We supply small machine builders, who put our units into their own assembly cells. Several of them want a desktop glue dispensing gantry that lays silicone straight from a 300 ml cartridge. Can you design one? Plan on 300 a year and a build cost of about 2,500 dollars. We have saws, mills, lathes, a sheet laser, a press brake, welding and assembly benches. We can also buy extrusions, castings, mouldings, forgings, springs, circuit boards and any usual coating.

It needs a working travel of 400 x 400 x 100 mm, at 500 mm/s in the level directions and 300 mm/s up and down. The work and its nest weigh up to 10 kg and stand up to 90 mm high. Builders also hang up to 3 kg of their own kit on the head. Beads should repeat within 0.1 mm. It gets 850 mm of bench width, 800 mm of depth and 850 mm of height, hoses included and with the head anywhere. Two people must be able to lift it, so stay under 50 kg.

The cartridge is 50 x 216 mm with an M15 x 1.5 nozzle, is pressed at up to 4.5 bar, and feeds Luer needles. The cell gives 220 V and air at 4 to 6 bar in 6 mm tube, and talks RS-232. The teach pendant has a nine-pin plug, measures 70 x 30 mm in section and needs a place to hang. Glue must stop cleanly, and worn valve parts must be replaceable. The head mustn't drop when power fails or someone hits stop, and after a stop the drives stay dead until someone resets them. Earth all metal people can touch. Service people must reach the electrics without tipping the machine over. It works indoors, where silicone drips.

---

## What has to move, and how hard

I allow these moving masses, to be weighed on the first machine: table and saddle 1.5 kg, cross carriage 4.0 kg, vertical slide with a full cartridge 2.8 kg. With the brief's loads, Y moves 11.5 kg, X 9.8 kg and Z 5.8 kg. Z therefore hangs with 5.8 x 9.81 = 57 N.

Each axis gets 10 mm more than its working travel, so that a flag finds home before the carriage meets a buffer. The X travel sets the base: 410 travel + 100 carriage + two 25 mm buffers = 560 mm between the columns.

## The choices that shape the machine

| Question | Chosen | Rejected | Reason |
|---|---|---|---|
| What moves front to back? | Table, 11.5 kg | Whole bridge, about 18 kg | The same 94 N gives 8.2 m/s² against 5.2, and a bridge needs driving on both sides |
| Drive | Toothed belt, 48 mm a turn | Ball screw, 10 mm lead | 500 mm/s takes 625 rpm against 3,000, where a stepper has little torque left; a servo costs more |
| Holding Z | Brake on the motor | Counterweight spring | A spring set for the bare head's 27 N leaves 30 N unheld with 3 kg added |
| Frame | Aluminium extrusions | Steel sections | Sides, columns and beam weigh about 9 kg; in steel of the same thickness they add about 17 kg and break the 50 kg limit |
| Stopping glue | Valve under the cartridge | Switching the cartridge's air | Up to 300 ml of compressed air would have to escape first |

The table sweeps 410 + 145 = 555 mm inside a 600 mm base. Its motor stays still, so no Y motor cable flexes.

## One drive set, three times

To hold the cost, all axes share the motor frame, pulley, idler, tensioner, belt clamp, sensor and guide block.

- **Force.** A 16-tooth pulley of 3 mm pitch has a radius of 7.64 mm. The stepper's 0.72 N m at 625 rpm gives 94 N. I count on a peak of 188 N. With 50 N of preload the tight strand then pulls up to 238 N, and 246 N at the motor's full 1.5 N m, but the 12 mm belt bears 240 N: a stronger belt or less motor current must be settled before release.
- **Acceleration before friction.** X: 94 / 9.8 = 9.6 m/s². Y: 8.2 m/s². Z upwards: (94 - 57) / 5.8 = 6.4 m/s².
- **Brake.** 1 N m / 7.64 mm = 131 N, against 57 N.
- **Step.** 48 mm / 6,400 = 0.0075 mm.
- **Guides.** All are 15 mm profile rails. Y has two rails 70 mm apart with one block each. X and Z have one rail with two blocks 60 mm apart.

With 10 kg at the table's side edge, 100 mm out, the nearer Y rail carries 49 + 98 x 100 / 70 = 189 N.

## A bridge that stays put

The beam is 98 mm high and 100 mm deep, with a 6 mm web that carries the rail. Under 96 N at mid-span it bends about 0.002 mm (FL³/48EI, with I about 2.2 million mm⁴); its twist under the overhanging head is to be tested. The hollow columns stand outside the base. Their screws are reached through the outer wall and clamp the 5 mm inner wall.

Dowels place columns and beam. One of each pair enters a slot, which absorbs pitch error. The Y base swings about a single dowel, so that it can be set square to X before its four screws are tightened.

## From cartridge to needle

The valve sits straight under the cartridge, so glue must pass its air cylinder. It runs through the piston's hollow stem. Air lifts the piston 1 mm; a spring and a second air port shut it.

- **Opening at 4 bar.** π/4 x (24² - 10²) x 0.4 = 150 N, against about 71 N of spring.
- **Seat.** At 6 bar, air and spring press with about 290 N on 20.6 mm² of acetal: 14 MPa. The seat is a pressed insert that can be driven out.
- **Leaks.** Below the piston, separate rings seal air and glue, with a weep hole between them; above it, one ring parts the two.
- **Holder.** 4.5 bar on a 54 mm bore pushes the cap with 1,030 N, which 20 mm of M56 thread holds; the cup's joint has 10 mm. On unscrewing, the ring leaves its seat while most of the thread still holds.

## Pieces, and what their processes ask

Ten extruded sections make fourteen pieces. X carriage and Z slider share one, as do the X and Z covers. Machining then adds seats, mating faces, notches and holes.

| Pieces | Material | Process |
|---|---|---|
| Sides, front profile, columns, beam, Y base, Z housing, carriages, covers | 6063-T6 | Extruded, sawn, machined where parts meet |
| Cross members | 6061-T6 | Sawn bar, milled ends |
| Table, head plate, clamp halves, end blocks, Z caps, tensioners, belt clamps | 6061-T6 | Milled from plate |
| Column caps, Y end plates | 5052-H32 | Laser-cut |
| Decks, keepers, front caps, panels, motor cover, pendant holder, brackets, flags | DC01 steel | Laser-cut, folded where needed; powder or zinc |
| Tray | DX51D galvanised steel | Laser-cut |
| Holder cup, tube and cap; valve body and nose | 6061-T6 | Turned; valve body and nose anodised |
| Piston, tip, outlet adapter | 303 stainless | Turned |
| Valve seat; spring | Acetal; spring steel | Turned; coiled |
| Transfer board | FR4 | Etched and placed |

Bought: motors, belts, pulleys, idlers, rails, blocks, sensors, buffers, drag chain, 24 V supply, drivers, controller, switches, regulators, solenoid, fittings, seals and screws.

## Stop circuit, leads and hoses

The stop button's contact drops two relays that feed the drivers, and cuts the supply to brake and solenoid, so the brake closes. Only the reset button arms them again. The controller stays powered.

The cell's guard needs a door switch, as the moving table can trap a hand. A round four-pole socket in the rear panel puts that switch in line with the stop button's contact, so opening the door does what the button does. The plug comes in the box; until a switch is wired to it, the drives stay dead.

The X motor is fixed in the beam. So far only the leads for Z motor, brake, Z sensor and solenoid, and one air tube, run through the drag chain. They climb inside the columns. Two tubes arch from the solenoid to the valve, with slack for the Z stroke.

## Building and servicing it

1. Join sides and cross members, then fit the Y axis.
2. Build X in the beam on the bench, then set it between the columns.
3. Hang the Z housing and build Z in it. Square Y to X.
4. Add table, chain, tray, front and rear panels, and wire through the deck openings.
5. Slide in the two deck halves and screw on their keepers.
6. Fit valve, holder, regulators and hoses. Test earth, stop, door socket, homing and leaks.

Later, two screws free a keeper and its deck half slides out over the electrics. The Y belt's tension screw lies behind the front end plate.

## Check against the brief

| Target | Verdict |
|---|---|
| 400 x 400 x 100 mm | Met: 410 x 410 x 110 between buffers |
| 500 and 300 mm/s | Met by calculation: 625 and 375 rpm, forces above |
| 10 kg on the table, 3 kg on the head | Met by calculation, with the work's weight over the table and the kit's at the needle: 189 N on a Y block rated for 7.8 kN, and 96 N x 0.14 m = 13 N m on two X blocks that take 130 N m each |
| 90 mm work height | Met: needle 104 mm above the table at home |
| Repeat within 0.1 mm | To be tested |
| 850 x 800 x 850 mm | About 730 x 685 x 760 with hoses as laid; how far they bow with Z fully up is to be tested. The plugs of mains, RS-232 and door switch add depth, and a nest that fills the whole field misses the 800 mm: machine and nest then take about 830. A 400 mm nest on 400 mm of travel sweeps 800 by itself, so even a bridge set further forward leaves nothing to spare: can the buyer give such a nest 30 mm more? |
| Under 50 kg | Met by calculation: about 42 kg |
| 4.5 bar; clean stop | To be tested |
| Cartridge, Luer needles, 220 V, 6 mm air | Met: 52 mm bore and 219 mm of length for 50 x 216, M15 x 1.5 thread, Luer adapter, 220 V supply, 6 mm fittings. From a cell at 4 bar the cartridge gets no more than 4 |
| Replaceable valve parts | Met: seat, tip and seals |
| Head holds without power | Met once the brake has closed: 131 N against 57 N. How far the head falls until then isn't shown; it has to be worked out from the brake's closing time, then tested |
| Reset after a stop | Missed if a stop relay sticks, as the drivers then stay live; otherwise met in the circuit, to be tested |
| Earthing | Missed for table and head, which have no earth lead; the rest to be tested on every machine. The head needs a lead through the drag chain and on to the slide, the table a flexing one from the base. Still to be worked out are room in the chain, where leads and tube take 22 of the 25 mm inside its ties, and a way for the table's lead to follow 410 mm clear of dripped silicone. The model that follows still lacks these leads, the safety relay named below and the new places for transfer board and controller, and must have them before release |
| Pendant, RS-232 | Met: holder 77 x 37 mm inside for the 70 x 30 mm pendant, and two nine-pin sockets |
| Electrics reached without tipping | Missed in part: supply and drivers lie open, but the transfer board and most of the controller sit under the Y axis and are reached only sideways; a deck half also needs about 600 mm free behind the machine. Board and controller must move out beside the Y axis. The 184 mm controller has to be turned to suit the 172 mm opening, both need room among supply, drivers and earth studs, and most of their leads must be laid anew; the buyer must say whether his cell leaves the 600 mm |
| 2,500 dollars | Not costed; shared drives, shared sections and steppers serve it |

Trade-offs I accept, save where a change is named:

- There are no encoders, so a lost step shows only at the next homing.
- The stop relays are not a certified safety relay, and one that sticks can leave the drivers live, even with the guard's door open. A safety relay must cut the supply ahead of them, with two contacts each from stop button and door wired to it. Which relay breaks the drivers' 6 A, where it goes on the tray and what it costs are still to be worked out. The two relays stay, as they charge the drivers through a resistor first.
- The 400 mm field lies about 62 mm behind the table's middle, so a full-size nest overhangs mostly at the rear and sweeps about 160 mm past the base there. It can trap a hand against a wall with up to 196 N, so the cell's guard must enclose that sweep, and its door switch must be wired to the socket in the rear panel.
- At the end of its working travel the needle is 4 mm above the table, and 1 mm where Z meets its buffer. It can hit the 10 mm locating pins, and in a crash the table. A lower limit in the controller that clears the pins would leave less than 94 mm of travel, so the head must sit at least 7 mm higher. The needle is then 8 mm above the table where Z meets its buffer; that the buffer gives less than this is to be tested.
- The clamp bears on the cup where its seal groove leaves a 1.4 mm wall, so its M8 screws get only 5 N m.
- The covers stop drips, not dust. A 100 N hand on the middle of the Y cover bends it about 3 mm, onto the saddle 1.5 mm below, so its section must be made stiffer.

design.py (build123d, millimetres) builds the pieces and their assembly, and ends with product, the parts list, where each made piece names the folder of its shop programs. Its other words: bodies: what moves as one, the first standing still; joins: how the copies of a body hold; joints: a tree, each at 0 in the pose drawn; stops: copies that meet at the end of a range; loops: pins that close a linkage; couples: gears, screws, belts and cables; springs: their two ends; cables: drawn only; order: each copy with the way it comes from, and how far; show: about six seconds of the product at work; limp: a chain's hinge; carries: the load of its use; yearly: how many are made in a year; spec: the ratings, loads, sizes and flows of such a product; drives: what moves each axis; tools: tool points with their payload. Part 1 of 4:

FILE: design.py
"""Desktop glue dispensing gantry: 400 x 400 x 100 mm, one table, one 300 ml cartridge head."""

import functools
import math
from collections import namedtuple
from contextlib import contextmanager

from build123d import *


RIGHT, BACK, UP = Vector(1, 0, 0), Vector(0, 1, 0), Vector(0, 0, 1)
LEFT, FRONT, DOWN = -RIGHT, -BACK, -UP
BOTH = (-1, 1)

# ---------------------------------------------------------------- standard sizes
PITCH = {3: 0.5, 4: 0.7, 5: 0.8, 6: 1, 8: 1.25}
TAP_DRILL = {3: 2.5, 4: 3.3, 5: 4.2, 6: 5, 8: 6.8}
CLEARANCE = {3: 3.4, 4: 4.5, 5: 5.5, 6: 6.6, 8: 9}
COUNTERBORE = {3: 6.5, 4: 8, 5: 9.5, 6: 11, 8: 14}
CAP_HEAD = {3: (5.5, 2.5), 4: (7, 3), 5: (8.5, 4), 6: (10, 5), 8: (13, 6)}  # ISO 4762: head, key
DOWEL_D, DOWEL_L, DOWEL_TIGHT, DOWEL_SLIP = 4, 10, 3.98, 4.02  # ISO 2338, pressed in one piece and slipped into the other
DOWEL_IN, DOWEL_FLOAT, LEAD_IN = 6, 1, 0.4  # pressed to a shoulder; the second of a pair enters a slot
G_QUARTER, G_EIGHTH = (13.16, 1.337), (9.73, 0.907)  # ISO 228 pipe threads: diameter, pitch
BRACKET_T, THICK, THIN, BEND_R = 3, 2, 1.5, 1.5  # steel sheet

# ---------------------------------------------------------------- base
BASE_W, BASE_L, BASE_Z, DECK_Z = 560, 600, 15, 135
SIDE_X, SIDE_TOP, SIDE_WALL, SIDE_RIB = BASE_W / 2, 28, 4, 12
T_SLOT_IN, T_SLOT_W = 16.5, 6.5
RIB_Z = (45, 107)  # screw ribs in the side profiles
LEDGE_W, LEDGE_T, LEDGE_Z, DECK_SLOT, DECK_LAP = 10, 3, 131, 2.5, 4  # the deck halves slide in from the rear
CROSS_Y, CROSS_W, CROSS_H, CROSS_L, CROSS_SCREW = (75, 455), 30, 20, BASE_W - 2 * SIDE_RIB, 8
CROSS_DOWEL, CROSS_HOLD = -6, 180  # a dowel under the screws in each end; holes that hold the bar while its ends are milled
CLIP_X, CLIP_Z, CLIP_SCREW = (110, 215), 84, 19  # cable clips under the rear cross member
SOLE_X, FOOT_Y, TRAY_SCREW_Y = 262, (60, 540), (20, 200, 400, 580)
TRAY_Z = BASE_Z - THICK
NOSE_TOP, SLOPE, NOSE_BAND_Z, NOSE_LOW, NOSE_WALL = 16, 40, 70, 41, 2.5
NOSE_L, CAP_LAP = BASE_W - 2 * THICK, 16
NOSE_SCREWS = [(-13, 128), (-49, 77), (-34, 22)]
PANEL = Plane((0, -NOSE_TOP - SLOPE / 2, DECK_Z - SLOPE / 2), RIGHT, FRONT + UP)
FACIA = Plane((0, -NOSE_LOW, 40), RIGHT, FRONT)
REAR = Plane((0, BASE_L + THIN, 60), LEFT, BACK)
BUTTON_X, STOP_X, ROCKER_X, SOCKET_X = (78, 128, 228), 178, 193, -193
BUTTON_D, STOP_D, ROCKER_CUT, SOCKET_SCREW = 19, 22, (28, 22), 12.5  # 19 and 22 mm panel holes, KCD4 cut-out, DE-9
INLET_X, INLET_CUT, INLET_SCREW, SERIAL_X = -227, (27.5, 31.5), 18, 215  # IEC C14 with fuse, and RS-232
DOOR_X, DOOR_D = -50, 16  # M12 socket with an M16 x 1.5 panel thread, for the guard's door switch
FAN_X, FAN, FAN_T, FAN_SCREW, VENT_X = 100, 60, 25, 25, -120  # 60 mm fan
KEEPER_LIP, KEEPER_IN, KEEPER_Z, KEEPER_SCREW = 18, 61, 112, (70, 121)  # an angle behind each deck half
KEEPER_X, REAR_TOP, REAR_NOTCH = (SIDE_X + KEEPER_IN) / 2, LEDGE_Z - 0.5, (30, 17)  # the deck halves slide over the rear panel

# ---------------------------------------------------------------- electrics on the tray
SUPPLY_AT, SUPPLY_SCREW = (175, 330), (25, 75)
DRIVER_X, DRIVER_Y, DRIVER_SCREW = -190, {"X": 160, "Y": 290, "Z": 420}, 56
CONTROLLER_AT, CONTROLLER_SCREW = (0, 130), (86, 45)
EARTH_X, EARTH_Y, WASHER_T = {"supply": 200, "bridge": 160, "decks": 120}, 510, 0.5
LUG_T, LUG_H, LUG_BLADE = 0.8, 8.8, 9  # two 6.3 x 0.8 blades for push-on sleeves
REAR_EARTH, FRONT_EARTH, DECK_EARTH_Y = (INLET_X + 50, 0, 0), (150, -15, BASE_Z), BASE_L - 9
BOARD_AT, BOARD_W, BOARD_D, BOARD_T, BOARD_SCREW, STANDOFF_L = (0, 290), 120, 90, 1.6, (55, 40), 8
BOARD_PLUGS = {"supply": (52, 14), "X": (-52, 0), "Y": (-52, 13), "Z": (-52, 26), "fan": (52, -18),
               "valve": (-42, -37), "brake": (-31, -37), "controller": (-6, -37), "stop": (22, -37), "reset": (38, -37), "door": (30, 30)}

# ---------------------------------------------------------------- bridge
COLUMN_W, COLUMN_D, COLUMN_Y, COLUMN_TOP = 32, 100, 526, 486
COLUMN_INNER, COLUMN_WALL, COLUMN_BOLT = 5, 4, 34
COLUMN_CAP_SCREWS = [(26, -45), (26, 45)]
DUCT_Y, DUCT_D, DUCT_Z = 12, 30, (72, 463)  # cable windows in the columns
AIR_IN = (20, 102)  # bush in the right column's front
COVER_SCREW_X = 24
HOLSTER_W, HOLSTER_D, HOLSTER_Z, HOLSTER_H, HOLSTER_BACK, HOLSTER_SCREW = 80, 40, 335, 50, 70, (15, 60)
BEAM_Z = 435
LINE_W, LINE_DEEP, COLUMN_LINE, BEAM_LINE = 1.2, 0.5, 38.5, -10  # fine grooves along the columns' inner faces and the beam

# ---------------------------------------------------------------- what the three axes share
# An axis has its own frame: x along the travel, y across, z up from the floor that carries the rail.
FLOOR, CASE_W, CASE_H, CASE_WALL = 6, 98, 34, 3
BOSS, BOSS_V, BOSS_W, REAR_BOSS_W = 9, 44.5, 18, -50  # screw bosses along the walls
COVER_W, COVER_T, COVER_SCREW = 80, 3, 16
RAIL_W, RAIL_H, RAIL_PITCH, RAIL_END, RAIL_GRIP, SEAT = 15, 12.5, 60, 25, 7, 0.5  # 15 mm profile rail in a milled seat
BLOCK_L, BLOCK_W, BLOCK_H, BLOCK_SCREW, BLOCK_THREAD = 57, 34, 24, 13, 6  # EGH15CA, M4 x 6 at 26 x 26
RIDE = BLOCK_H - SEAT
SLIDER_TOP, WING_V, WING_T, FOOT_W, FOOT_T, FOOT_TOP = 32, 41, 4, 10, 12, 47
FOOT_V, FACING = WING_V + FOOT_W / 2, 0.5  # the carriages' seats and feet are faced by this much
MOTOR_W, MOTOR_L, MOTOR_FLANGE, MOTOR_SCREW, MOTOR_PILOT, SHAFT_D, SHAFT_L = 56.4, 56, 5, 47.14 / 2, 38.1, 8, 24  # NEMA 23
MOTOR_SEAT, BRAKE_D, BRAKE_L, BRAKE_PLUG = MOTOR_PILOT + 0.1, 48, 38, (20, -83)  # the Z motor has a power-off brake on its back
SHAFT_FLAT = SHAFT_D / 2 - 0.5
TEETH, BELT_PITCH, PULLEY_D, FLANGE_D = 16, 3, 14.52, 18  # 3GT, pulley and idler alike: 48 mm a turn
BELT_W, BELT_T, BELT_MID, SET_SCREW_W = 12, 1.3, 12, 2  # bears 240 N, and is set to 50 N a strand
BELT_BACK, TOOTH_W, TOOTH_H = PULLEY_D / 2 + BELT_T, 2, 1.2
GRIP_L, GRIP_T, GRIP_PLATE_T, GRIP_SCREW_W, GRIP_HANG = 32, 6, 5, (4, 20), 10  # belt clamp
GRIP_END, TONGUE_L, TONGUE_W, TONGUE_R, TONGUE_BEVEL = GRIP_L / 2 + 1, 5, 11, 3, 3  # the belt plate clears the Z idler while the buffer gives
IDLER_REACH, IDLER_L, AXLE_D, AXLE_L, AXLE_TIGHT, SLEEVE_D = 38, 16, 5, 22, 4.98, 8
TENSIONER_W, TENSIONER_T, TENSIONER_L, TENSIONER_SCREW, TENSIONER_SLOT = 20, 4, 35, (-27.5, 5.5), 4
FORK_BACK, FORK_ROOT, FORK_TIP, FORK_GAP = -20, -10, 6, IDLER_L + 0.2  # the fork carries both ends of the idler's pin
SENSOR_V, SENSOR_SCREW, SENSOR_PLUG, SENSOR_FOOT = -17, (8, 3.5), 16, 3
FLAG_L, FLAG_T, FLAG_SCREW = 14, 1, (3.5, 8)
TENSIONER_H, TENSION_W = 23, 15  # the tension screw lies high enough for a key over the front profile
CARRIAGE_L, BUMPER_D, BUMPER_L, BUMPER_V, BUMPER_W = 100, 15, 25, 31, 26  # buffers that take a crash along their axis
FORK_NOTCH_W, FORK_NOTCH_H, FORK_NOTCH_R = 4, 5, 9  # the fork clears the lower Z buffer over its whole take-up

HEAD_X, TABLE_Y = -193, 102
Y_FLOOR_Z, Y_W, Y_WALL, Y_PLATE_T, Y_COVER_Z = 123, 120, 4, 3, 163
Y_L, Y_COVER_TOP = BASE_L - 2 * Y_PLATE_T, Y_COVER_Z - Y_FLOOR_Z
DECK_W = SIDE_X - SIDE_TOP + DECK_LAP - Y_W / 2 - 1.5
DECK_X = (SIDE_X - SIDE_TOP + DECK_LAP + Y_W / 2) / 2
Y_END_SCREW, Y_COVER_SCREW = (44.5, 19), (56, 35.5)
Y_END_T, Y_END_H, Y_END_BOLT, Y_END_GRIP = 17, 34, 14, 25
Y_BOLT_V, Y_BOLT_HOLE = 49, 6.6  # Y swings 0.8 each way about a dowel in the rear cross member, to be set square to X
SADDLE_W, SADDLE_T, HORN_T = 140, 6, 9
HORN_V = (SADDLE_W - HORN_T) / 2
TABLE_W, TABLE_D, TABLE_T, TABLE_Z, TABLE_GRID, TABLE_SCREW, TABLE_DOWEL, PIN_H = 200, 145, 10, 168, 40, 29, (30, 65), 10
X_FLOOR_Y = COLUMN_Y - COLUMN_D / 2 + CASE_H
WEB_Y = X_FLOOR_Y + FLOOR / 2 - COLUMN_Y
REAR_COVER_SCREW_U, EARTH_U = (-250, 0, 250), 120
Z_FLOOR_Y, Z_MID, Z_L, Z_CAP_T, Z_CAP_SCREW = X_FLOOR_Y - FOOT_TOP - FLOOR, 452, 288, 8, 27
Z_BOLT, Z_SLIDER_TOP, NOTCH_W = 31, 84, 18
HOOD_D, HOOD_LOW, HOOD_SPACERS = 60, 45, [(55, -38), (55, 38), (112, 43)]
GROMMET, LEADS_IN, AIR_OUT = (27, 13), (128, 24), (68, 29.5)  # oval grommets in the motor cover
SOLENOID_AT, SOLENOID_SCREW, SOLENOID_T = (93, 27), (16, 8), 15

# at: the carriage as drawn; travel: from buffer to buffer, about mid; blocks, grip and flag are measured from the carriage
# The flag trips its sensor 7 before the home buffer; 400 (Z: 100) from there, 3 are left to the far one. foot: the side on which the flag is screwed
Guide = namedtuple("Guide", "name frame on moves rails blocks at mid travel belt motor anchor grip flag foot home speed")
Y_AXIS = Guide("Y", Plane((0, BASE_L / 2, Y_FLOOR_Z), BACK, UP), "frame", "table", rails=(-35, 35), blocks=(0,),
               at=TABLE_Y - BASE_L / 2, mid=0, travel=410, belt=0, motor=262, anchor=Y_END_T - Y_L / 2,
               grip=0, flag=-42, foot=-1, home=-1, speed=500)
X_AXIS = Guide("X", Plane((0, X_FLOOR_Y, BEAM_Z), RIGHT, FRONT), "frame", "carriage", rails=(20,), blocks=(-30, 30),
               at=HEAD_X, mid=0, travel=410, belt=-11, motor=248, anchor=-SIDE_X,
               grip=0, flag=-42, foot=-1, home=-1, speed=500)
Z_AXIS = Guide("Z", Plane((HEAD_X, Z_FLOOR_Y, Z_MID), UP, FRONT), "carriage", "slide", rails=(15,), blocks=(-30, 30),
               at=3, mid=14, travel=110, belt=-16, motor=104, anchor=-Z_L / 2,
               grip=-37, flag=-12.5, foot=1, home=1, speed=300)
AXES = (X_AXIS, Y_AXIS, Z_AXIS)
Z_STRIKES = [s * (Z_L / 2 - BUMPER_L - Z_AXIS.travel / 2) - Z_AXIS.mid for s in BOTH]  # the slider's faces that meet the buffers
Z_SLIDER_STEP = Z_STRIKES[1] + BUMPER_L - 3  # beyond this only its feet go on, over the top cap

# ---------------------------------------------------------------- drag chain, 15 x 30 inside
CHAIN_PITCH, CHAIN_H, CHAIN_W, CHAIN_R, CHAIN_SWING, CHAIN_CAMBER = 20, 20, 40, 50, 30, 1.5
CHAIN_X, CHAIN_Y, CHAIN_Z, CHAIN_BEND_X = -156, 551, BEAM_Z + CASE_W / 2 + CHAIN_H / 2, 64
LINKS, LYING_LINKS, CHAIN_END_L, CHAIN_SCREW, CHAIN_BAR = 29, 10, 32, (22, 10), 2.5
SHELF_X, SHELF_W, SHELF_H, SHELF_SCREW = 31, 30, 18, (8, 12)  # bracket under the moving end
CHAIN_DUCT = (-212, 40, 30)  # cable slot in the beam's top

# ---------------------------------------------------------------- head
PLATE_W, PLATE_H, PLATE_T, PLATE_Z = 110, 200, 10, 348
PLATE_Y = Z_FLOOR_Y - FOOT_TOP
PLATE_SCREW_H, PLATE_DOWEL_H, PLATE_SPARE = [80 + 35 * k for k in range(4)], 132.5, [(-21, 19), (25, 5)]
CLAMP_W, CLAMP_H, CLAMP_HALF, CLAMP_GAP, CLAMP_Z, CLAMP_SCREW, CLAMP_BOLT = 102, 25, 36, 1, 388, 41, 28
TOOL_Y, HOLDER_Z, HOLDER_L = PLATE_Y - PLATE_T - CLAMP_HALF, 376, 246
TUBE_D, TUBE_BORE, CUP_D, CUP_H, CUP_FLOOR, LID_H, LID_ROOF = 58, 52, 60, 47, 4, 42, 8
HOLDER_THREAD, CUP_THREAD_L, END_GAP, PILOT_D, PILOT_L = (56, 1.5), 22, 2, 54, 8  # each end of the tube has a plain pilot ahead of its thread
TUBE_SEAL, GLAND_D, GLAND_W = (53.5, 2), 57.2, 2.65  # a ring lies in a groove of cup and cap, squeezed 17% on that pilot
CUP_PILOT_BORE = PILOT_D + 0.2  # the clamp squeezes the cup here, and the tube must still unscrew
LID_THREAD_L = LID_H - LID_ROOF - END_GAP
TUBE_L = HOLDER_L - LID_H - CUP_H + CUP_THREAD_L + LID_THREAD_L
CARTRIDGE_D, CARTRIDGE_L, NOZZLE_THREAD, NOZZLE_L = 50, 216, (15, 1.5), 10  # 300 ml cartridge
NOZZLE_SEAL, NOZZLE_GLAND = (18, 2), (2.7, 1.5)  # under its moulded shoulder, squeezed 25% however the tip is cut
ADAPTER_D, ADAPTER_H, ADAPTER_THREAD, ADAPTER_NOSE, ADAPTER_FLATS, FLOOR_SEAL = 30, 15, (14, 1), 18, 27, (15, 2)
FLOOR_RECESS = (19.5, 1.6)
VALVE_D, VALVE_NECK, VALVE_BODY_L, VALVE_NOSE_L, SPIGOT = 34, (28, 19), 66, 27, (13, 17)
VALVE_PORTS, PORT_FLAT, ELBOW_STAND = (-26, -50), 16, 17
CYLINDER_D, PLUG_D, STEM_D, STEM_BORE, STROKE, PLAY = 24, 25, 10, 5, 1, 0.08
VALVE_THREAD, OUTLET_THREAD, STEM_SEAL, PISTON_SEAL, PLUG_SEAL = (27, 1), (8, 1), (7.5, 1.5), (20.5, 2), (21.5, 2)
PISTON_Z, PISTON_L, PISTON_HEAD, STEM_GROOVES = CUP_FLOOR - ADAPTER_NOSE - STROKE, 70, (-21.5, -29.5), (-4, -46, -58)
STEM_ROOT, PISTON_ROOT = 7.3, 20.4  # the sliding rings are squeezed 10% and go in with PTFE grease
STEM_MOUTH, STEM_MOUTH_ANGLE = 11.2, 30  # leads the stem's upper ring from the spring pocket into its bore
TIP_D, TIP_PILOT, TIP_SHANK = 8, (6.5, 2.5), 8
SPRING_ROOF, SHUT_SPRING_D, SHUT_SPRING_WIRE, SHUT_SPRING_COILS, SHUT_SPRING_FREE = -23, 15, 1.6, 4, 23
SHUT_SPRING_L = SPRING_ROOF - PISTON_Z - PISTON_HEAD[0]
SEAT_Z, REAMED_Z, WEEP_Z, WEEP_RECESS = -25, -22, -2, (10.6, 2.4, 0.8)  # from the nose's shoulder; the recess's diameter, floor and ramps
SEAT_D, SEAT_RIM, INSERT_D, INSERT_L, INSERT_PRESS, OUTLET_D = 4, 6.5, 8, 6, 0.05, 5  # the seat's 90 degree cone runs from bore to rim
LUER_L, NEEDLE_L = 22, 21
REGULATOR_OUT, REGULATOR_NECK, REGULATOR_PORT, BRACKET_SCREW_Z = 29, 30, (20, -17), (-12, -22)
SIDE_REGULATOR = Plane((SIDE_X + REGULATOR_OUT, 375, 119), RIGHT, UP)
HEAD_REGULATOR = Plane((HEAD_X - CASE_W / 2 - REGULATOR_OUT, Z_FLOOR_Y - BOSS_W, 587), LEFT, UP)
HAND_VALVE = Plane((-301, 398, 727), (0.5, -0.8, -0.125), (0.25, 0, 1))


# ================================================================ features
STANDING, HANGING = (Align.CENTER, Align.CENTER, Align.MIN), (Align.CENTER, Align.CENTER, Align.MAX)


def spots(points, out):
    """A place at each point, with its z pointing out of the face."""
    return [Plane(point, z_dir=out).location for point in points]


def four(dx, dy, z, centre=(0, 0)):
    return [(centre[0] + i * dx, centre[1] + j * dy, z) for i in BOTH for j in BOTH]


def slab(x0, x1, y0, y1, z0, z1, mode=Mode.ADD):
    with Locations(((x0 + x1) / 2, (y0 + y1) / 2, (z0 + z1) / 2)):
        Box(abs(x1 - x0), abs(y1 - y0), abs(z1 - z0), mode=mode)


def peg(points, out, d, length):
    with Locations(*spots(points, out)):
        Cylinder(d / 2, length, align=STANDING)


def drill(points, out, d, depth):
    with Locations(*spots(points, out)):
        Cylinder(d / 2, depth, align=HANGING, mode=Mode.SUBTRACT)


def counterbore(points, out, m, depth, seat):
    drill(points, out, CLEARANCE[m], depth)
    drill(points, out, COUNTERBORE[m], seat)


def countersink(points, out, m, depth):
    """For an ISO 10642 head."""
    drill(points, out, CLEARANCE[m], depth)
    with Locations(*spots(points, out)):
        Cone(m / 2, 1.12 * m, 0.62 * m, align=HANGING, mode=Mode.SUBTRACT)


def blind_thread(points, out, m, depth, spare_pitches=3):
    drill(points, out, m, depth)
    drill(points, out, TAP_DRILL[m], depth + spare_pitches * PITCH[m])


def lead_in(points, out, d):
    with Locations(*spots(points, out)):
        Cone(d / 2, d / 2 + LEAD_IN, LEAD_IN, align=HANGING, mode=Mode.SUBTRACT)


def dowel_hole(points, out, d, depth):
    drill(points, out, d, depth)
    lead_in(points, out, d)


def blind_dowel_hole(points, out, d, depth):
    dowel_hole(points, out, d, depth)
    drill(points, out, DOWEL_D - 0.2, depth + 1)


def slot_outline(plane, more=0):
    with BuildSketch(plane, mode=Mode.PRIVATE) as sketch:
        SlotCenterToCenter(DOWEL_FLOAT, DOWEL_SLIP + 2 * more)
    return sketch.sketch


def dowel_slot(plane, depth):
    """For the second dowel of a pair: it takes up their pitch error along the plane's x."""
    extrude(slot_outline(plane), -depth, mode=Mode.SUBTRACT)
    extrude(slot_outline(plane.offset(-LEAD_IN)), LEAD_IN, taper=-45, mode=Mode.SUBTRACT)


def outline(corners, plane=Plane.XY):
    """A sketch through (x, y) corners; a third number rounds that corner."""
    area = sum(a[0] * b[1] - a[1] * b[0] for a, b in zip(corners, corners[1:] + corners[:1]))
    with BuildSketch(plane, mode=Mode.PRIVATE) as sketch:
        Polygon(*[c[:2] for c in (corners if area > 0 else corners[::-1])], align=None)
        for x, y, radius in [c for c in corners if len(c) == 3]:
            fillet(sketch.vertices().sort_by_distance((x, y, 0))[0], radius)
    return sketch.sketch


def rounded(width, height, radius, plane=Plane.XY, at=(0, 0)):
    with BuildSketch(plane, mode=Mode.PRIVATE) as sketch:
        with Locations(at):
            RectangleRounded(width, height, radius)
    return sketch.sketch


def hexagon(flats, z):
    with BuildSketch(Plane.XY.offset(z), mode=Mode.PRIVATE) as sketch:
        RegularPolygon(flats / 2, 6, major_radius=False)
    return sketch.sketch


def handed(corners, hand):
    return [(hand * c[0], *c[1:]) for c in corners]


def symmetric(half):
    return half + handed(half, -1)[::-1]


def folded(line, t, plane, radius=BEND_R):
    """The edge view of a strip with square bends: line is one face, and the metal lies to its left."""
    points = [Vector(*p) for p in line]
    ways = [(b - a).normalized() for a, b in zip(points, points[1:])]
    near, far = [], []
    for point, before, after in zip(points, ways[:1] + ways, ways + ways[-1:]):
        turn = before.cross(after).Z
        other = point + UP.cross(before + after if turn else before) * t
        radii = [()] * 2 if not turn else [(radius + t,), (radius,)][::round(turn)]
        near.append((point.X, point.Y, *radii[0]))
        far.append((other.X, other.Y, *radii[1]))
    return outline(near + far[::-1], plane)


def spin(profile, mode=Mode.ADD):
    """Revolves (diameter, z) corners about z."""
    revolve(outline([(c[0] / 2, *c[1:]) for c in profile], Plane.XZ), Axis.Z, mode=mode)


def groove(root, top, z, width):
    spin([(root, z - width / 2), (top, z - width / 2), (top, z + width / 2), (root, z + width / 2)], Mode.SUBTRACT)


# ================================================================ hole patterns that two pieces share
def rail_length(axis):
    return RAIL_PITCH * (rail_count(axis) - 1) + 2 * RAIL_END


def rail_count(axis):
    return math.ceil((axis.travel + 2 * max(axis.blocks) + BLOCK_L) / RAIL_PITCH)


def rail_holes(axis, u, v, w):
    return [(u - rail_length(axis) / 2 + RAIL_END + k * RAIL_PITCH, v, w) for k in range(rail_count(axis))]


def tensioner_holes(axis, w):
    return [(axis.anchor + IDLER_REACH + TENSIONER_SCREW[0], axis.belt + s * TENSIONER_SCREW[1], w) for s in BOTH]


def sensor_point(axis, u, v, w):
    """The sensor's fork stands where the flag's middle is at the home buffer."""
    return (axis.mid + axis.flag + axis.home * (axis.travel / 2 + u), axis.belt + SENSOR_V + v, w)


def sensor_holes(axis, w):
    return [sensor_point(axis, SENSOR_SCREW[0], s * SENSOR_SCREW[1], w) for s in BOTH]


def block_holes(axis, w):
    return [p for u in axis.blocks for v in axis.rails for p in four(BLOCK_SCREW, BLOCK_SCREW, w, (u, v))]


def grip_holes(axis, w):
    return [(axis.grip + s * GRIP_HANG, axis.belt - BELT_BACK - GRIP_T / 2, w) for s in BOTH]


def flag_holes(axis, w):
    return [(axis.flag + s * FLAG_SCREW[0], axis.belt + SENSOR_V + axis.foot * FLAG_SCREW[1], w) for s in BOTH]


def y_bolts():
    return [(y - BASE_L / 2, s * Y_BOLT_V, 0) for y in CROSS_Y for s in BOTH]


def z_bolts():
    return four(FOOT_V, Z_BOLT, 0, (BEAM_Z - Z_MID, 0))


def z_cap_holes(u):
    return [(u, s * v, w) for s in BOTH for v, w in ((BOSS_V, BOSS_W), (Z_CAP_SCREW, -FLOOR / 2))]


def solenoid_holes(w):
    return [(SOLENOID_AT[0] + s * SOLENOID_SCREW[0], SOLENOID_AT[1] - s * SOLENOID_SCREW[1], w) for s in BOTH]


def column_bolts(x, y=0):
    return [(x, y + s * COLUMN_BOLT, z) for s in BOTH for z in RIB_Z]


def beam_bolts(x, y=0):
    return [(x, y + s * COLUMN_BOLT, BEAM_Z + t * BOSS_V) for s in BOTH for t in BOTH]


def driver_holes(z):
    return [(DRIVER_X, y + s * DRIVER_SCREW, z) for y in DRIVER_Y.values() for s in BOTH]


def rear_screws(y):
    return [(s * (SIDE_X - SIDE_RIB / 2), y, z) for s in BOTH for z in RIB_Z]


def keeper_holes(y):
    return [(hand * KEEPER_X + s * KEEPER_SCREW[0], y, KEEPER_SCREW[1]) for hand in BOTH for s in BOTH]


def column_slots(hand):
    """The upper dowel of the base's pair and of the beam's."""
    return [Plane(point, UP, LEFT * hand) for point in ((0, 0, RIB_Z[1]), (0, WEB_Y, BEAM_Z + BOSS_V))]


Z_HOUSING_SLOT = Plane((BEAM_Z - Z_MID + FOOT_V, 0, -FLOOR), RIGHT, DOWN)
TABLE_SLOT, PLATE_SLOT = Plane((HORN_V, 0, 0), RIGHT, DOWN), Plane((FOOT_V, PLATE_DOWEL_H, 0), RIGHT, DOWN)


def table_grid():
    return [(TABLE_GRID * (i - 2), TABLE_GRID * (j - 1.5), TABLE_T) for i in range(5) for j in range(4)]


def socket_outline(plane, x, gap):
    """The D of a DE-9 shell, grown by gap."""
    half = [(7.4 + gap, -4 - gap, 2 + gap), (8.8 + gap, 4 + gap, 2 + gap)]
    return outline([(x + c[0], *c[1:]) for c in symmetric(half)], plane)


def on(plane, points):
    return [plane.from_local_coords(p) for p in points]


# ================================================================ base
def side_section(hand):
    slot, lip, under = -T_SLOT_IN, T_SLOT_W / 2, T_SLOT_W / 2 + 2
    low, high = RIB_Z
    return outline(handed([
        (0, BASE_Z), (0, DECK_Z, 1), (slot + lip, DECK_Z), (slot + lip, DECK_Z - 2), (slot + under, DECK_Z - 2),
        (slot + under, DECK_Z - 6), (slot - under, DECK_Z - 6), (slot - under, DECK_Z - 2), (slot - lip, DECK_Z - 2),
        (slot - lip, DECK_Z), (-SIDE_TOP, DECK_Z, 0.5), (-SIDE_TOP, LEDGE_Z + DECK_SLOT),
        (DECK_LAP - SIDE_TOP, LEDGE_Z + DECK_SLOT), (DECK_LAP - SIDE_TOP, LEDGE_Z), (-SIDE_TOP - LEDGE_W, LEDGE_Z),
        (-SIDE_TOP - LEDGE_W, LEDGE_Z - LEDGE_T), (2 - SIDE_TOP, LEDGE_Z - LEDGE_T, 1), (2 - SIDE_TOP, DECK_Z - 10, 1),
        (-SIDE_WALL, DECK_Z - 10, 2), (-SIDE_WALL, high + 8, 2), (-SIDE_RIB, high + 8, 1), (-SIDE_RIB, high - 15, 1),
        (-SIDE_WALL, high - 15, 2), (-SIDE_WALL, low + 7, 2), (-SIDE_RIB, low + 7, 1), (-SIDE_RIB, low - 7, 1),
        (-SIDE_WALL, low - 7, 2), (-SIDE_WALL, BASE_Z + 8, 2), (-SIDE_TOP, BASE_Z + 8, 1), (-SIDE_TOP, BASE_Z)], hand), Plane.XZ)


def side_profile(hand):
    """x = 0 is the outer face."""
    out = RIGHT * hand
    with BuildPart() as side:
        extrude(side_section(hand), -BASE_L)
        slab(0, -hand * THICK, 0, CAP_LAP, BASE_Z, DECK_Z, Mode.SUBTRACT)  # rebate for the front cap
        drill([(0, CAP_LAP / 2, z) for z in RIB_Z], out, 4, SIDE_RIB)
        counterbore([(0, y + s * CROSS_SCREW, RIB_Z[1]) for y in CROSS_Y for s in BOTH], out, 6, SIDE_RIB, 6.5)
        drill(column_bolts(0, COLUMN_Y), out, 6, SIDE_RIB)
        blind_dowel_hole([(0, COLUMN_Y, z) for z in RIB_Z], out, DOWEL_TIGHT, DOWEL_IN)
        dowel_hole([(-hand * SIDE_RIB, y, RIB_Z[1] + CROSS_DOWEL) for y in CROSS_Y], -out, DOWEL_SLIP, 5)
        drill([(0, COLUMN_Y + DUCT_Y, DUCT_Z[0])], out, DUCT_D, SIDE_WALL)
        if hand > 0:
            drill([(0, SIDE_REGULATOR.origin.Y, SIDE_REGULATOR.origin.Z + z) for z in BRACKET_SCREW_Z], out, 4, SIDE_RIB)
        drill([(hand * (SOLE_X - SIDE_X), y, BASE_Z) for y in FOOT_Y], DOWN, 8, 8)
        drill([(hand * (SOLE_X - SIDE_X), y, BASE_Z) for y in TRAY_SCREW_Y], DOWN, 4, 8)
        blind_thread([(-hand * SIDE_RIB / 2, BASE_L, z) for z in RIB_Z], BACK, 4, 10)
    return side.part


def make_left_side():
    return side_profile(-1)


def make_right_side():
    return side_profile(1)


def make_cross_member():
    with BuildPart() as bar:
        Box(CROSS_L, CROSS_W, CROSS_H)
        for hand in BOTH:
            blind_thread([(hand * CROSS_L / 2, s * CROSS_SCREW, 0) for s in BOTH], RIGHT * hand, 6, 12)
            dowel_hole([(hand * CROSS_L / 2, 0, CROSS_DOWEL)], RIGHT * hand, DOWEL_TIGHT, DOWEL_IN)
        blind_thread([(s * Y_BOLT_V, 0, CROSS_H / 2) for s in BOTH], UP, 5, 12)
        dowel_hole([(0, 0, CROSS_H / 2)], UP, DOWEL_TIGHT, DOWEL_IN)
        drill([(s * CROSS_HOLD, 0, CROSS_H / 2) for s in BOTH], UP, CLEARANCE[6], CROSS_H)
        blind_thread([(s * (x + CLIP_SCREW), 0, -CROSS_H / 2) for s in BOTH for x in CLIP_X], DOWN, 4, 10)
    return bar.part


def nose_line(back):
    """The front profile's outside: flat top, 45 degree panel, band, and the facia set back under it."""
    tip = -NOSE_TOP - SLOPE
    return [(back, DECK_Z), (-NOSE_TOP, DECK_Z, 3), (tip, DECK_Z - SLOPE, 4), (tip, NOSE_BAND_Z, 3),
            (-NOSE_LOW, NOSE_BAND_Z, 1), (-NOSE_LOW, BASE_Z, 2), (back, BASE_Z)]


def front_section():
    tip, wall = -NOSE_TOP - SLOPE, NOSE_WALL
    (top_y, top_z), (_, band_z), (low_y, low_z) = NOSE_SCREWS
    under = lambda y: DECK_Z + y + NOSE_TOP - wall * math.sqrt(2)
    return outline(nose_line(0) + [
        (0, BASE_Z + wall), (low_y + 4.5, BASE_Z + wall, 1), (low_y + 4.5, low_z + 4.5, 3), (wall - NOSE_LOW, low_z + 4.5, 1),
        (wall - NOSE_LOW, NOSE_BAND_Z + wall, 2), (tip + 11.5, NOSE_BAND_Z + wall, 1), (tip + 11.5, band_z + 4.5, 3),
        (tip + wall, band_z + 4.5, 1), (tip + wall, under(tip + wall), 1.5), (top_y - 4.5, under(top_y - 4.5), 0.5),
        (top_y - 4.5, top_z - 4.5, 3), (top_y + 4.5, top_z - 4.5, 3), (top_y + 4.5, DECK_Z - wall, 1),
        (-wall, DECK_Z - wall, 1), (-wall, LEDGE_Z - 2), (0, LEDGE_Z - 2)], Plane.YZ)


def make_front_profile():
    with BuildPart() as front:
        extrude(front_section(), NOSE_L / 2, both=True)
        drill(on(PANEL, [(x, 0, 0) for x in BUTTON_X]), PANEL.z_dir, BUTTON_D + 0.25, NOSE_WALL + 0.5)
        drill(on(PANEL, [(STOP_X, 0, 0)]), PANEL.z_dir, STOP_D + 0.25, NOSE_WALL + 0.5)
        extrude(rounded(*ROCKER_CUT, 1.5, FACIA, (ROCKER_X, 0)), -NOSE_WALL, mode=Mode.SUBTRACT)
        extrude(socket_outline(FACIA, SOCKET_X, 1), -NOSE_WALL, mode=Mode.SUBTRACT)
        drill(on(FACIA, [(SOCKET_X + s * SOCKET_SCREW, 0, 0) for s in BOTH]), FRONT, CLEARANCE[3], NOSE_WALL)
        drill([FRONT_EARTH], DOWN, 4, NOSE_WALL)
        for hand in BOTH:
            blind_thread([(hand * NOSE_L / 2, y, z) for y, z in NOSE_SCREWS], RIGHT * hand, 4, 10)
    return front.part


def front_cap_holes(x):
    return [(x, y, z) for y, z in NOSE_SCREWS + [(CAP_LAP / 2, z) for z in RIB_Z]]


def make_front_cap():
    """Closes the front profile and ties it to the side profile."""
    with BuildPart() as cap:
        extrude(outline(nose_line(CAP_LAP - 0.3), Plane.YZ), THICK / 2, both=True)
        drill(front_cap_holes(THICK / 2), RIGHT, CLEARANCE[4], THICK)
    return cap.part


def make_deck_half():
    with BuildPart() as deck:
        extrude(rounded(DECK_W, BASE_L + THIN - 0.5, 2, at=(0, (BASE_L + THIN) / 2)), THICK)
        drill([(0, DECK_EARTH_Y, THICK)], UP, 4, THICK)  # earth stud under the keeper's lip
    return deck.part


def make_deck_keeper():
    """Shuts a deck half in, and closes the side's slot. With its two screws out, the deck slides off the electrics. y = 0 lies on the rear panel."""
    top = DECK_Z + BEND_R + THIN
    with BuildPart() as keeper:
        extrude(folded([(THIN, KEEPER_Z), (THIN, top), (-KEEPER_LIP, top)], THIN, Plane.YZ), SIDE_X - KEEPER_X, both=True)
        drill([(s * KEEPER_SCREW[0], THIN, KEEPER_SCREW[1]) for s in BOTH], BACK, CLEARANCE[3], THIN)
    return keeper.part


def make_tray():
    with BuildPart() as tray:
        extrude(rounded(BASE_W - 4, BASE_L, 4, at=(0, BASE_L / 2)), THICK)
        drill([(s * SOLE_X, y, THICK) for s in BOTH for y in FOOT_Y], UP, CLEARANCE[8], THICK)
        drill([(s * SOLE_X, y, THICK) for s in BOTH for y in TRAY_SCREW_Y], UP, CLEARANCE[4], THICK)
        drill(four(*SUPPLY_SCREW, THICK, SUPPLY_AT), UP, CLEARANCE[4], THICK)
        drill(driver_holes(THICK) + four(*CONTROLLER_SCREW, THICK, CONTROLLER_AT) + four(*BOARD_SCREW, THICK, BOARD_AT), UP, 4.2, THICK)
        drill([(x, EARTH_Y, THICK) for x in EARTH_X.values()], UP, 4, THICK)
        with BuildSketch():  # air comes in under the front
            with Locations((0, 40)), GridLocations(12, 0, 20, 1):
                SlotOverall(36, 4, rotation=90)
        extrude(amount=THICK, mode=Mode.SUBTRACT)
    return tray.part


def make_rear_panel():
    """z = 0 is the outer face. Two notches let the decks' earth studs and leads through."""
    top, low = REAR_TOP - REAR.origin.Z, TRAY_Z - REAR.origin.Z
    with BuildPart() as panel:
        extrude(rounded(BASE_W, top - low, 1, at=(0, (top + low) / 2)), -THIN)
        for s in BOTH:
            extrude(rounded(REAR_NOTCH[0], 2 * REAR_NOTCH[1], 3, at=(s * DECK_X, top)), -THIN, mode=Mode.SUBTRACT)
        drill([REAR.to_local_coords(Vector(p)) for p in keeper_holes(REAR.origin.Y)], UP, 4.2, THIN)
        drill([REAR.to_local_coords(Vector(p)) for p in rear_screws(REAR.origin.Y)], UP, CLEARANCE[4], THIN)
        extrude(rounded(*INLET_CUT, 2, at=(INLET_X, 0)), -THIN, mode=Mode.SUBTRACT)
        drill([(INLET_X + s * INLET_SCREW, 0, 0) for s in BOTH], UP, CLEARANCE[3], THIN)
        drill([REAR_EARTH], UP, 4, THIN)
        drill([(DOOR_X, 0, 0)], UP, DOOR_D + 0.25, THIN)
        extrude(socket_outline(Plane.XY, SERIAL_X, 1), -THIN, mode=Mode.SUBTRACT)
        drill([(SERIAL_X + s * SOCKET_SCREW, 0, 0) for s in BOTH], UP, CLEARANCE[3], THIN)
        drill(four(FAN_SCREW, FAN_SCREW, 0, (FAN_X, 0)), UP, CLEARANCE[4], THIN)
        with BuildSketch():
            for y in range(-21, 22, 7):  # fan grille
                with Locations((FAN_X, y)):
                    SlotOverall(round(2 * math.sqrt(27 ** 2 - y ** 2)), 4)
            with Locations((VENT_X, 0)), GridLocations(10, 0, 10, 1):
                SlotOverall(50, 4, rotation=90)
        extrude(amount=-THIN, mode=Mode.SUBTRACT)
    return panel.part


def make_transfer_board():
    """Fuses, stop relays, and the switches of brake and solenoid."""
    with BuildPart() as board:
        Box(BOARD_W, BOARD_D, BOARD_T, align=STANDING)
        drill(four(*BOARD_SCREW, BOARD_T), UP, 3.2, BOARD_T)
    return board.part


# ================================================================ columns
def column_section(hand):
    half, room, outer = COLUMN_D / 2, COLUMN_D / 2 - COLUMN_WALL, COLUMN_W - COLUMN_WALL
    hollow = [(COLUMN_INNER, room, 2), (outer - 8, room, 1), (outer - 8, room - 6, 1), (outer, room - 6, 1)]
    with BuildSketch(mode=Mode.PRIVATE) as section:
        add(outline(handed([(0, -half, 0.5), (COLUMN_W, -half, 2), (COLUMN_W, half, 2), (0, half, 0.5)], hand)))
        add(outline(handed(hollow + [(x, -y, r) for x, y, r in hollow[::-1]], hand)), mode=Mode.SUBTRACT)
        with Locations((0, -COLUMN_LINE), (0, COLUMN_LINE)):
            Rectangle(2 * LINE_DEEP, LINE_W, mode=Mode.SUBTRACT)
    return section.sketch


def column(hand):
    """x = 0 is the face against base and beam. Its screws are reached through the outer wall."""
    out, far = RIGHT * hand, hand * COLUMN_W
    with BuildPart() as post:
        extrude(Pos(0, 0, BASE_Z) * column_section(hand), COLUMN_TOP - BASE_Z)
        counterbore(column_bolts(far), out, 6, COLUMN_W, COLUMN_WALL + 1)
        counterbore(beam_bolts(far), out, 5, COLUMN_W, COLUMN_WALL + 1)
        dowel_hole([(0, 0, RIB_Z[0]), (0, WEB_Y, BEAM_Z - BOSS_V)], -out, DOWEL_SLIP, COLUMN_INNER)
        for plane in column_slots(hand):
            dowel_slot(plane, COLUMN_INNER)
        drill([(0, DUCT_Y, z) for z in DUCT_Z], -out, DUCT_D, COLUMN_INNER)
        drill([(0, X_FLOOR_Y - BUMPER_W - COLUMN_Y, BEAM_Z - BUMPER_V)], -out, 4, COLUMN_INNER)
        drill([(hand * COVER_SCREW_X, -COLUMN_D / 2, BEAM_Z + s * COVER_SCREW) for s in BOTH], FRONT, 3, COLUMN_WALL + 6)
        blind_thread([(hand * x, y, COLUMN_TOP) for x, y in COLUMN_CAP_SCREWS], UP, 3, 10)
        if hand < 0:  # the X belt's tension screw
            counterbore([(far, X_FLOOR_Y - TENSION_W - COLUMN_Y, BEAM_Z + X_AXIS.belt)], out, 4, COLUMN_W, COLUMN_WALL + 1)
        else:
            drill([(AIR_IN[0], -COLUMN_D / 2, AIR_IN[1])], FRONT, 10, COLUMN_WALL + 6)
            drill([(far, s * HOLSTER_SCREW[0], HOLSTER_Z + HOLSTER_SCREW[1]) for s in BOTH], out, 3, COLUMN_WALL)
    return post.part


def make_left_column():
    return column(-1)


def make_right_column():
    return column(1)


def make_column_cap():
    with BuildPart() as cap:
        extrude(rounded(COLUMN_W, COLUMN_D, 2, at=(COLUMN_W / 2, 0)), THIN)
        drill([(x, y, THIN) for x, y in COLUMN_CAP_SCREWS], UP, CLEARANCE[3], THIN)
    return cap.part


def make_pendant_holder():
    half, lip, low = HOLSTER_W / 2, 12, BEND_R + THIN + 0.5
    with BuildPart() as holder:
        extrude(folded([(HOLSTER_D, half - lip), (HOLSTER_D, half), (0, half), (0, -half), (HOLSTER_D, -half), (HOLSTER_D, lip - half)],
                       THIN, Plane.XY.offset(low)), HOLSTER_H - low)
        extrude(folded([(0, 10), (0, 0), (HOLSTER_D - 8, 0)], THIN, Plane.XZ), half - 6, both=True)  # floor
        extrude(rounded(44, 16, 6, at=(HOLSTER_D - 8, 0)), THIN, mode=Mode.SUBTRACT)  # for the pendant's cord
        extrude(outline(symmetric([(half - 6, HOLSTER_H), (half - 6, HOLSTER_BACK, 4)]), Plane.YZ), THIN)
        drill([(THIN, s * HOLSTER_SCREW[0], HOLSTER_SCREW[1]) for s in BOTH], RIGHT, CLEARANCE[3], THIN)
    return holder.part


def make_regulator_bracket():
    """About the regulator's neck; z = 0 lies on its shoulder."""
    t = BRACKET_T
    with BuildPart() as bracket:
        extrude(folded([(0, t), (-REGULATOR_OUT, t), (-REGULATOR_OUT, -30)], t, Plane.XZ, t), 16, both=True)
        Cylinder(19, t, align=STANDING)
        drill([(0, 0, t)], UP, REGULATOR_NECK + 0.5, t)
        drill([(-REGULATOR_OUT, 0, z) for z in BRACKET_SCREW_Z], LEFT, CLEARANCE[4], t)
    return bracket.part


# ================================================================ axis housings
def machine_floor(axis, length):
    """What each housing has for its drive: rail seats, motor seat and tapped holes."""
    for v in axis.rails:
        slab(-length / 2, length / 2, v - RAIL_W / 2 - 0.05, v + RAIL_W / 2 + 0.05, -SEAT, 0, Mode.SUBTRACT)
        drill(rail_holes(axis, axis.mid, v, 0), UP, 4, FLOOR)
    drill([(axis.motor, axis.belt, 0)], UP, MOTOR_SEAT, FLOOR)
    lead_in([(axis.motor, axis.belt, -FLOOR)], DOWN, MOTOR_SEAT)
    drill(four(MOTOR_SCREW, MOTOR_SCREW, 0, (axis.motor, axis.belt)) + tensioner_holes(axis, 0), UP, 4, FLOOR)
    drill(sensor_holes(axis, 0), UP, 3, FLOOR)
    drill([sensor_point(axis, SENSOR_PLUG, 0, 0)], UP, 7, FLOOR)


def y_base_section():
    half, ledge, lip = Y_W / 2, LEDGE_Z - Y_FLOOR_Z, DECK_Z - Y_FLOOR_Z
    return outline(symmetric([
        (half, -FLOOR, 1), (half, ledge - LEDGE_T), (half + LEDGE_W, ledge - LEDGE_T, 0.5), (half + LEDGE_W, ledge, 0.5), (half, ledge),
        (half, ledge + DECK_SLOT), (half + DECK_LAP, ledge + DECK_SLOT), (half + DECK_LAP, lip, 0.5), (half, lip),
        (half, RIDE - 1, 1), (half - Y_WALL, RIDE - 1, 1), (half - Y_WALL, 0, 0.5)]), Plane.YZ)


def make_y_base():
    with BuildPart() as base:
        extrude(y_base_section(), Y_L / 2, both=True)
        machine_floor(Y_AXIS, Y_L)
        drill(y_bolts(), UP, Y_BOLT_HOLE, FLOOR)
        dowel_hole([(CROSS_Y[1] - BASE_L / 2, 0, -FLOOR)], DOWN, DOWEL_SLIP, FLOOR)
        drill(four((Y_L - Y_END_T) / 2, Y_END_BOLT, 0), UP, 4, FLOOR)
    return base.part


def case_wall():
    """The wall in front of the floor, the same on beam and Z housing."""
    half, inner = CASE_W / 2, CASE_W / 2 - CASE_WALL
    return [(half, CASE_H, 2.5), (inner, CASE_H), *wall_boss(BOSS_W), (inner, 0, 0.5)]


def wall_boss(w):
    inner, tip = CASE_W / 2 - CASE_WALL, CASE_W / 2 - BOSS
    return [(inner, w + BOSS / 2, 0.5), (tip, w + BOSS / 2, 1), (tip, w - BOSS / 2, 1), (inner, w - BOSS / 2, 0.5)]


def beam_section():
    half, inner, tip, back = CASE_W / 2, CASE_W / 2 - CASE_WALL, CASE_W / 2 - BOSS, CASE_H - COLUMN_D
    line = [(half - deep, BEAM_LINE + s * LINE_W / 2) for deep, s in ((0, -1), (LINE_DEEP, -1), (LINE_DEEP, 1), (0, 1))]
    return outline(symmetric([(inner, -FLOOR, 1), *wall_boss(REAR_BOSS_W), (inner, back + 5), (tip, back + 5, 1), (tip, back, 0.5),
                              (half, back, 1), *line, *case_wall()]), Plane.YZ)


def rear_cover_holes(w):
    return [(u, s * (BOSS_V - 1), w) for u in REAR_COVER_SCREW_U for s in BOTH]


def make_beam():
    chain_w, (duct_u, duct_l, duct_w) = X_FLOOR_Y - CHAIN_Y, CHAIN_DUCT
    with BuildPart() as beam:
        extrude(beam_section(), SIDE_X, both=True)
        machine_floor(X_AXIS, BASE_W)
        drill([(X_AXIS.at, -CASE_W / 2, w) for w in GRIP_SCREW_W], FRONT, COUNTERBORE[3], BOSS)  # a key frees the belt from below
        drill([(EARTH_U, 0, 0)], UP, 4, FLOOR)
        for hand in BOTH:
            blind_thread([(hand * SIDE_X, s * BOSS_V, w) for s in BOTH for w in (BOSS_W, REAR_BOSS_W)], RIGHT * hand, 5, 13)
            dowel_hole([(hand * SIDE_X, s * BOSS_V, -FLOOR / 2) for s in BOTH], RIGHT * hand, DOWEL_TIGHT, DOWEL_IN)
        drill(rear_cover_holes(CASE_H - COLUMN_D), DOWN, 3, 5)
        extrude(rounded(duct_l, duct_w, 6, Plane.XZ.offset(-CASE_W / 2), (duct_u, chain_w)), BOSS, mode=Mode.SUBTRACT)
        drill([(CHAIN_X - CHAIN_SCREW[0], CASE_W / 2, chain_w + s * CHAIN_SCREW[1]) for s in BOTH], BACK, 3, BOSS)
    return beam.part


def make_beam_rear_cover():
    with BuildPart() as cover:
        extrude(rounded(BASE_W - 1, CASE_W - 2, 2), THIN)
        drill(rear_cover_holes(THIN), UP, CLEARANCE[3], THIN)
        with BuildSketch():  # vents behind the motor
            with Locations((X_AXIS.motor - 10, 0)), GridLocations(10, 0, 6, 1):
                SlotOverall(50, 4, rotation=90)
        extrude(amount=THIN, mode=Mode.SUBTRACT)
    return cover.part


def z_housing_section():
    return outline(symmetric([(CASE_W / 2, -FLOOR, 0.5), *case_wall()]), Plane.YZ)

def make_z_housing():
    with BuildPart() as housing:
        extrude(z_housing_section(), Z_L / 2, both=True)
        machine_floor(Z_AXIS, Z_L)
        countersink(z_bolts(), UP, 5, FLOOR)
        dowel_hole([(BEAM_Z - Z_MID - FOOT_V, 0, -FLOOR)], DOWN, DOWEL_SLIP, FLOOR)
        dowel_slot(Z_HOUSING_SLOT, FLOOR)
        drill(solenoid_holes(0), UP, 3, FLOOR)
        drill([(u, v, 0) for u, v in HOOD_SPACERS], UP, 4, FLOOR)
        drill([(HEAD_REGULATOR.origin.Z + z - Z_MID, CASE_W / 2, BOSS_W) for z in BRACKET_SCREW_Z], BACK, 4, BOSS)
        for end in BOTH:
            blind_thread(z_cap_holes(end * Z_L / 2), RIGHT * end, 3, 10)
    return housing.part


def z_cap(end):
    """x = 0 lies on the housing's end."""
    with BuildPart() as cap:
        extrude(outline(symmetric([(CASE_W / 2, -FLOOR, 0.5), (CASE_W / 2, CASE_H, 2.5)]), Plane.YZ), end * Z_CAP_T)
        drill(z_cap_holes(end * Z_CAP_T), RIGHT * end, CLEARANCE[3], Z_CAP_T)
        blind_thread([(end * Z_CAP_T / 2, s * COVER_SCREW, CASE_H) for s in BOTH], UP, 3, 8)
        drill([(0, -BUMPER_V, BUMPER_W)], LEFT * end, 4, Z_CAP_T)
        if end < 0:  # the Z belt's tension screw
            counterbore([(-Z_CAP_T, Z_AXIS.belt, TENSION_W)], LEFT, 4, Z_CAP_T, Z_CAP_T - COLUMN_INNER)
    return cap.part


def make_z_top_cap():
    return z_cap(1)


def make_z_bottom_cap():
    return z_cap(-1)


def cover_section():
    return rounded(COVER_W, COVER_T, 0.8, Plane.YZ, (0, COVER_T / 2))


def axis_cover(length, screw_u):
    with BuildPart() as cover:
        extrude(cover_section(), length / 2, both=True)
        drill(four(screw_u, COVER_SCREW, COVER_T), UP, CLEARANCE[3], COVER_T)
    return cover.part


def make_x_cover():
    return axis_cover(BASE_W + 2 * COLUMN_W - 1, SIDE_X + COVER_SCREW_X)


def make_z_cover():
    return axis_cover(Z_L + 2 * Z_CAP_T, (Z_L + Z_CAP_T) / 2)


def y_cover_section():
    half, top = Y_W / 2, Y_COVER_TOP
    return outline(symmetric([(half, top, 1), (half, top - 9, 1), (half - 8, top - 9, 2), (half - 8, top - 3, 1)]), Plane.YZ)


def make_y_cover():
    with BuildPart() as cover:
        extrude(y_cover_section(), Y_L / 2, both=True)
        for end in BOTH:
            blind_thread([(end * Y_L / 2, s * Y_COVER_SCREW[0], Y_COVER_SCREW[1]) for s in BOTH], RIGHT * end, 3, 8)
    return cover.part


def make_y_end_block():
    """Carries an end plate and two buffers; the front one also anchors the tension screw. x = 0 is its outer face."""
    half = Y_W / 2 - 9
    with BuildPart() as block:
        slab(0, Y_END_T, -half, half, 0, Y_END_H)
        counterbore([(Y_END_T / 2, s * Y_END_BOLT, Y_END_H) for s in BOTH], UP, 4, Y_END_H, Y_END_H - Y_END_GRIP)
        blind_thread([(Y_END_T, s * BUMPER_V, BUMPER_W) for s in BOTH], RIGHT, 4, 8)
        drill([(0, s * Y_END_SCREW[0], Y_END_SCREW[1]) for s in BOTH], LEFT, 5, Y_END_T)
        counterbore([(0, 0, TENSION_W)], LEFT, 4, Y_END_T, Y_END_T - COLUMN_INNER)
    return block.part


def make_y_end_plate():
    with BuildPart() as plate:
        extrude(outline(symmetric([(Y_W / 2, -FLOOR, 1), (Y_W / 2, Y_COVER_TOP, 1)]), Plane.YZ), -Y_PLATE_T)
        for m, (v, w) in ((5, Y_END_SCREW), (3, Y_COVER_SCREW)):
            drill([(0, s * v, w) for s in BOTH], RIGHT, CLEARANCE[m], Y_PLATE_T)
    return plate.part


def shelf_holes(z):
    """Where the chain bracket is screwed to the motor cover."""
    u = CHAIN_Z + 2 * CHAIN_R - CHAIN_H / 2 + SHELF_SCREW[1] - Z_MID
    return [(u, s * SHELF_SCREW[0] - SHELF_X, z) for s in BOTH]


def hood_windows():
    """On the motor cover's outside: for the leads from the chain, the valve tubes and the regulator tube."""
    return [Plane((*LEADS_IN, 0), BACK, DOWN), Plane((Z_L / 2 + Z_CAP_T, SOLENOID_AT[1] + 2, HOOD_D - 9), BACK, RIGHT),
            Plane((AIR_OUT[0], CASE_W / 2, AIR_OUT[1]), RIGHT, BACK)]


def oval(more, plane=Plane.XY):
    with BuildSketch(plane, mode=Mode.PRIVATE) as sketch:
        SlotOverall(GROMMET[0] + 2 * more, GROMMET[1] + 2 * more)
    return sketch.sketch


def make_motor_cover():
    """A pan over Z motor and solenoid; z = 0 is its outer face."""
    half, top, deep, corner = CASE_W / 2, Z_L / 2 + Z_CAP_T, HOOD_D + THIN - 0.3, BEND_R + THIN + 0.5
    with BuildPart() as cover:
        extrude(folded([(-half, deep), (-half, 0), (half, 0), (half, deep)], THIN, Plane.YZ.offset(HOOD_LOW + corner)),
                top - HOOD_LOW - 2 * corner)
        extrude(folded([(HOOD_LOW, deep), (HOOD_LOW, 0), (top, 0), (top, deep)], THIN, Plane.XZ), half - corner, both=True)
        for s in BOTH:  # the walls widen beyond the bends and close the corners
            slab(HOOD_LOW + THIN + 0.3, top - THIN - 0.3, s * half, s * (half - THIN), corner + 1, deep)
        for u in (HOOD_LOW, top - THIN):
            slab(u, u + THIN, THIN + 0.3 - half, half - THIN - 0.3, corner + 1, deep)
        drill([(u, v, 0) for u, v in HOOD_SPACERS], DOWN, CLEARANCE[4], THIN)
        drill(shelf_holes(0), DOWN, 4.2, THIN)
        drill([(Z_AXIS.motor, Z_AXIS.belt, 0)], DOWN, BRAKE_D + 2, THIN)  # the brake stands out between the chain's runs
        for window in hood_windows():
            extrude(oval(0, window), -THIN, mode=Mode.SUBTRACT)
    return cover.part


def make_chain_bracket():
    """z = 0 carries the chain's moving end; y = 0 lies on the motor cover."""
    middle = CHAIN_Y - Z_FLOOR_Y - FLOOR - HOOD_D - THIN
    with BuildPart() as bracket:
        extrude(folded([(middle + CHAIN_W / 2, 0), (BRACKET_T, 0), (BRACKET_T, SHELF_H)], BRACKET_T, Plane.YZ, BRACKET_T), SHELF_W / 2, both=True)
        drill([(s * SHELF_SCREW[0], 0, SHELF_SCREW[1]) for s in BOTH], FRONT, CLEARANCE[3], BRACKET_T)
        drill([(0, middle + s * CHAIN_SCREW[1], 0) for s in BOTH], UP, 3, BRACKET_T)
    return bracket.part


# ================================================================ carriages and table
def slider_section(stock=0):
    """A plate on the guide blocks, with two wings that reach round the cover. It is extruded with stock on its underside and feet."""
    wing, foot, low, top = WING_V + WING_T, WING_V + FOOT_W, RIDE - stock, FOOT_TOP + stock
    return outline(symmetric([(wing, low), (wing, FOOT_TOP - FOOT_T, 0.5), (foot, FOOT_TOP - FOOT_T, 1), (foot, top),
                              (WING_V, top), (WING_V, SLIDER_TOP, 1)]), Plane.YZ)


def machine_slider(axis):
    counterbore(block_holes(axis, SLIDER_TOP), UP, 4, SLIDER_TOP - RIDE, 3.5)
    counterbore(grip_holes(axis, SLIDER_TOP), UP, 3, SLIDER_TOP - RIDE, 3.5)
    drill(flag_holes(axis, SLIDER_TOP), UP, 3, SLIDER_TOP - RIDE)


def make_x_carriage():
    with BuildPart() as carriage:
        extrude(slider_section(), CARRIAGE_L / 2, both=True)
        machine_slider(X_AXIS)
        blind_thread(four(Z_BOLT, FOOT_V, FOOT_TOP), UP, 5, 7.5)
        blind_dowel_hole([(0, s * FOOT_V, FOOT_TOP) for s in BOTH], UP, DOWEL_TIGHT, DOWEL_IN)
    return carriage.part
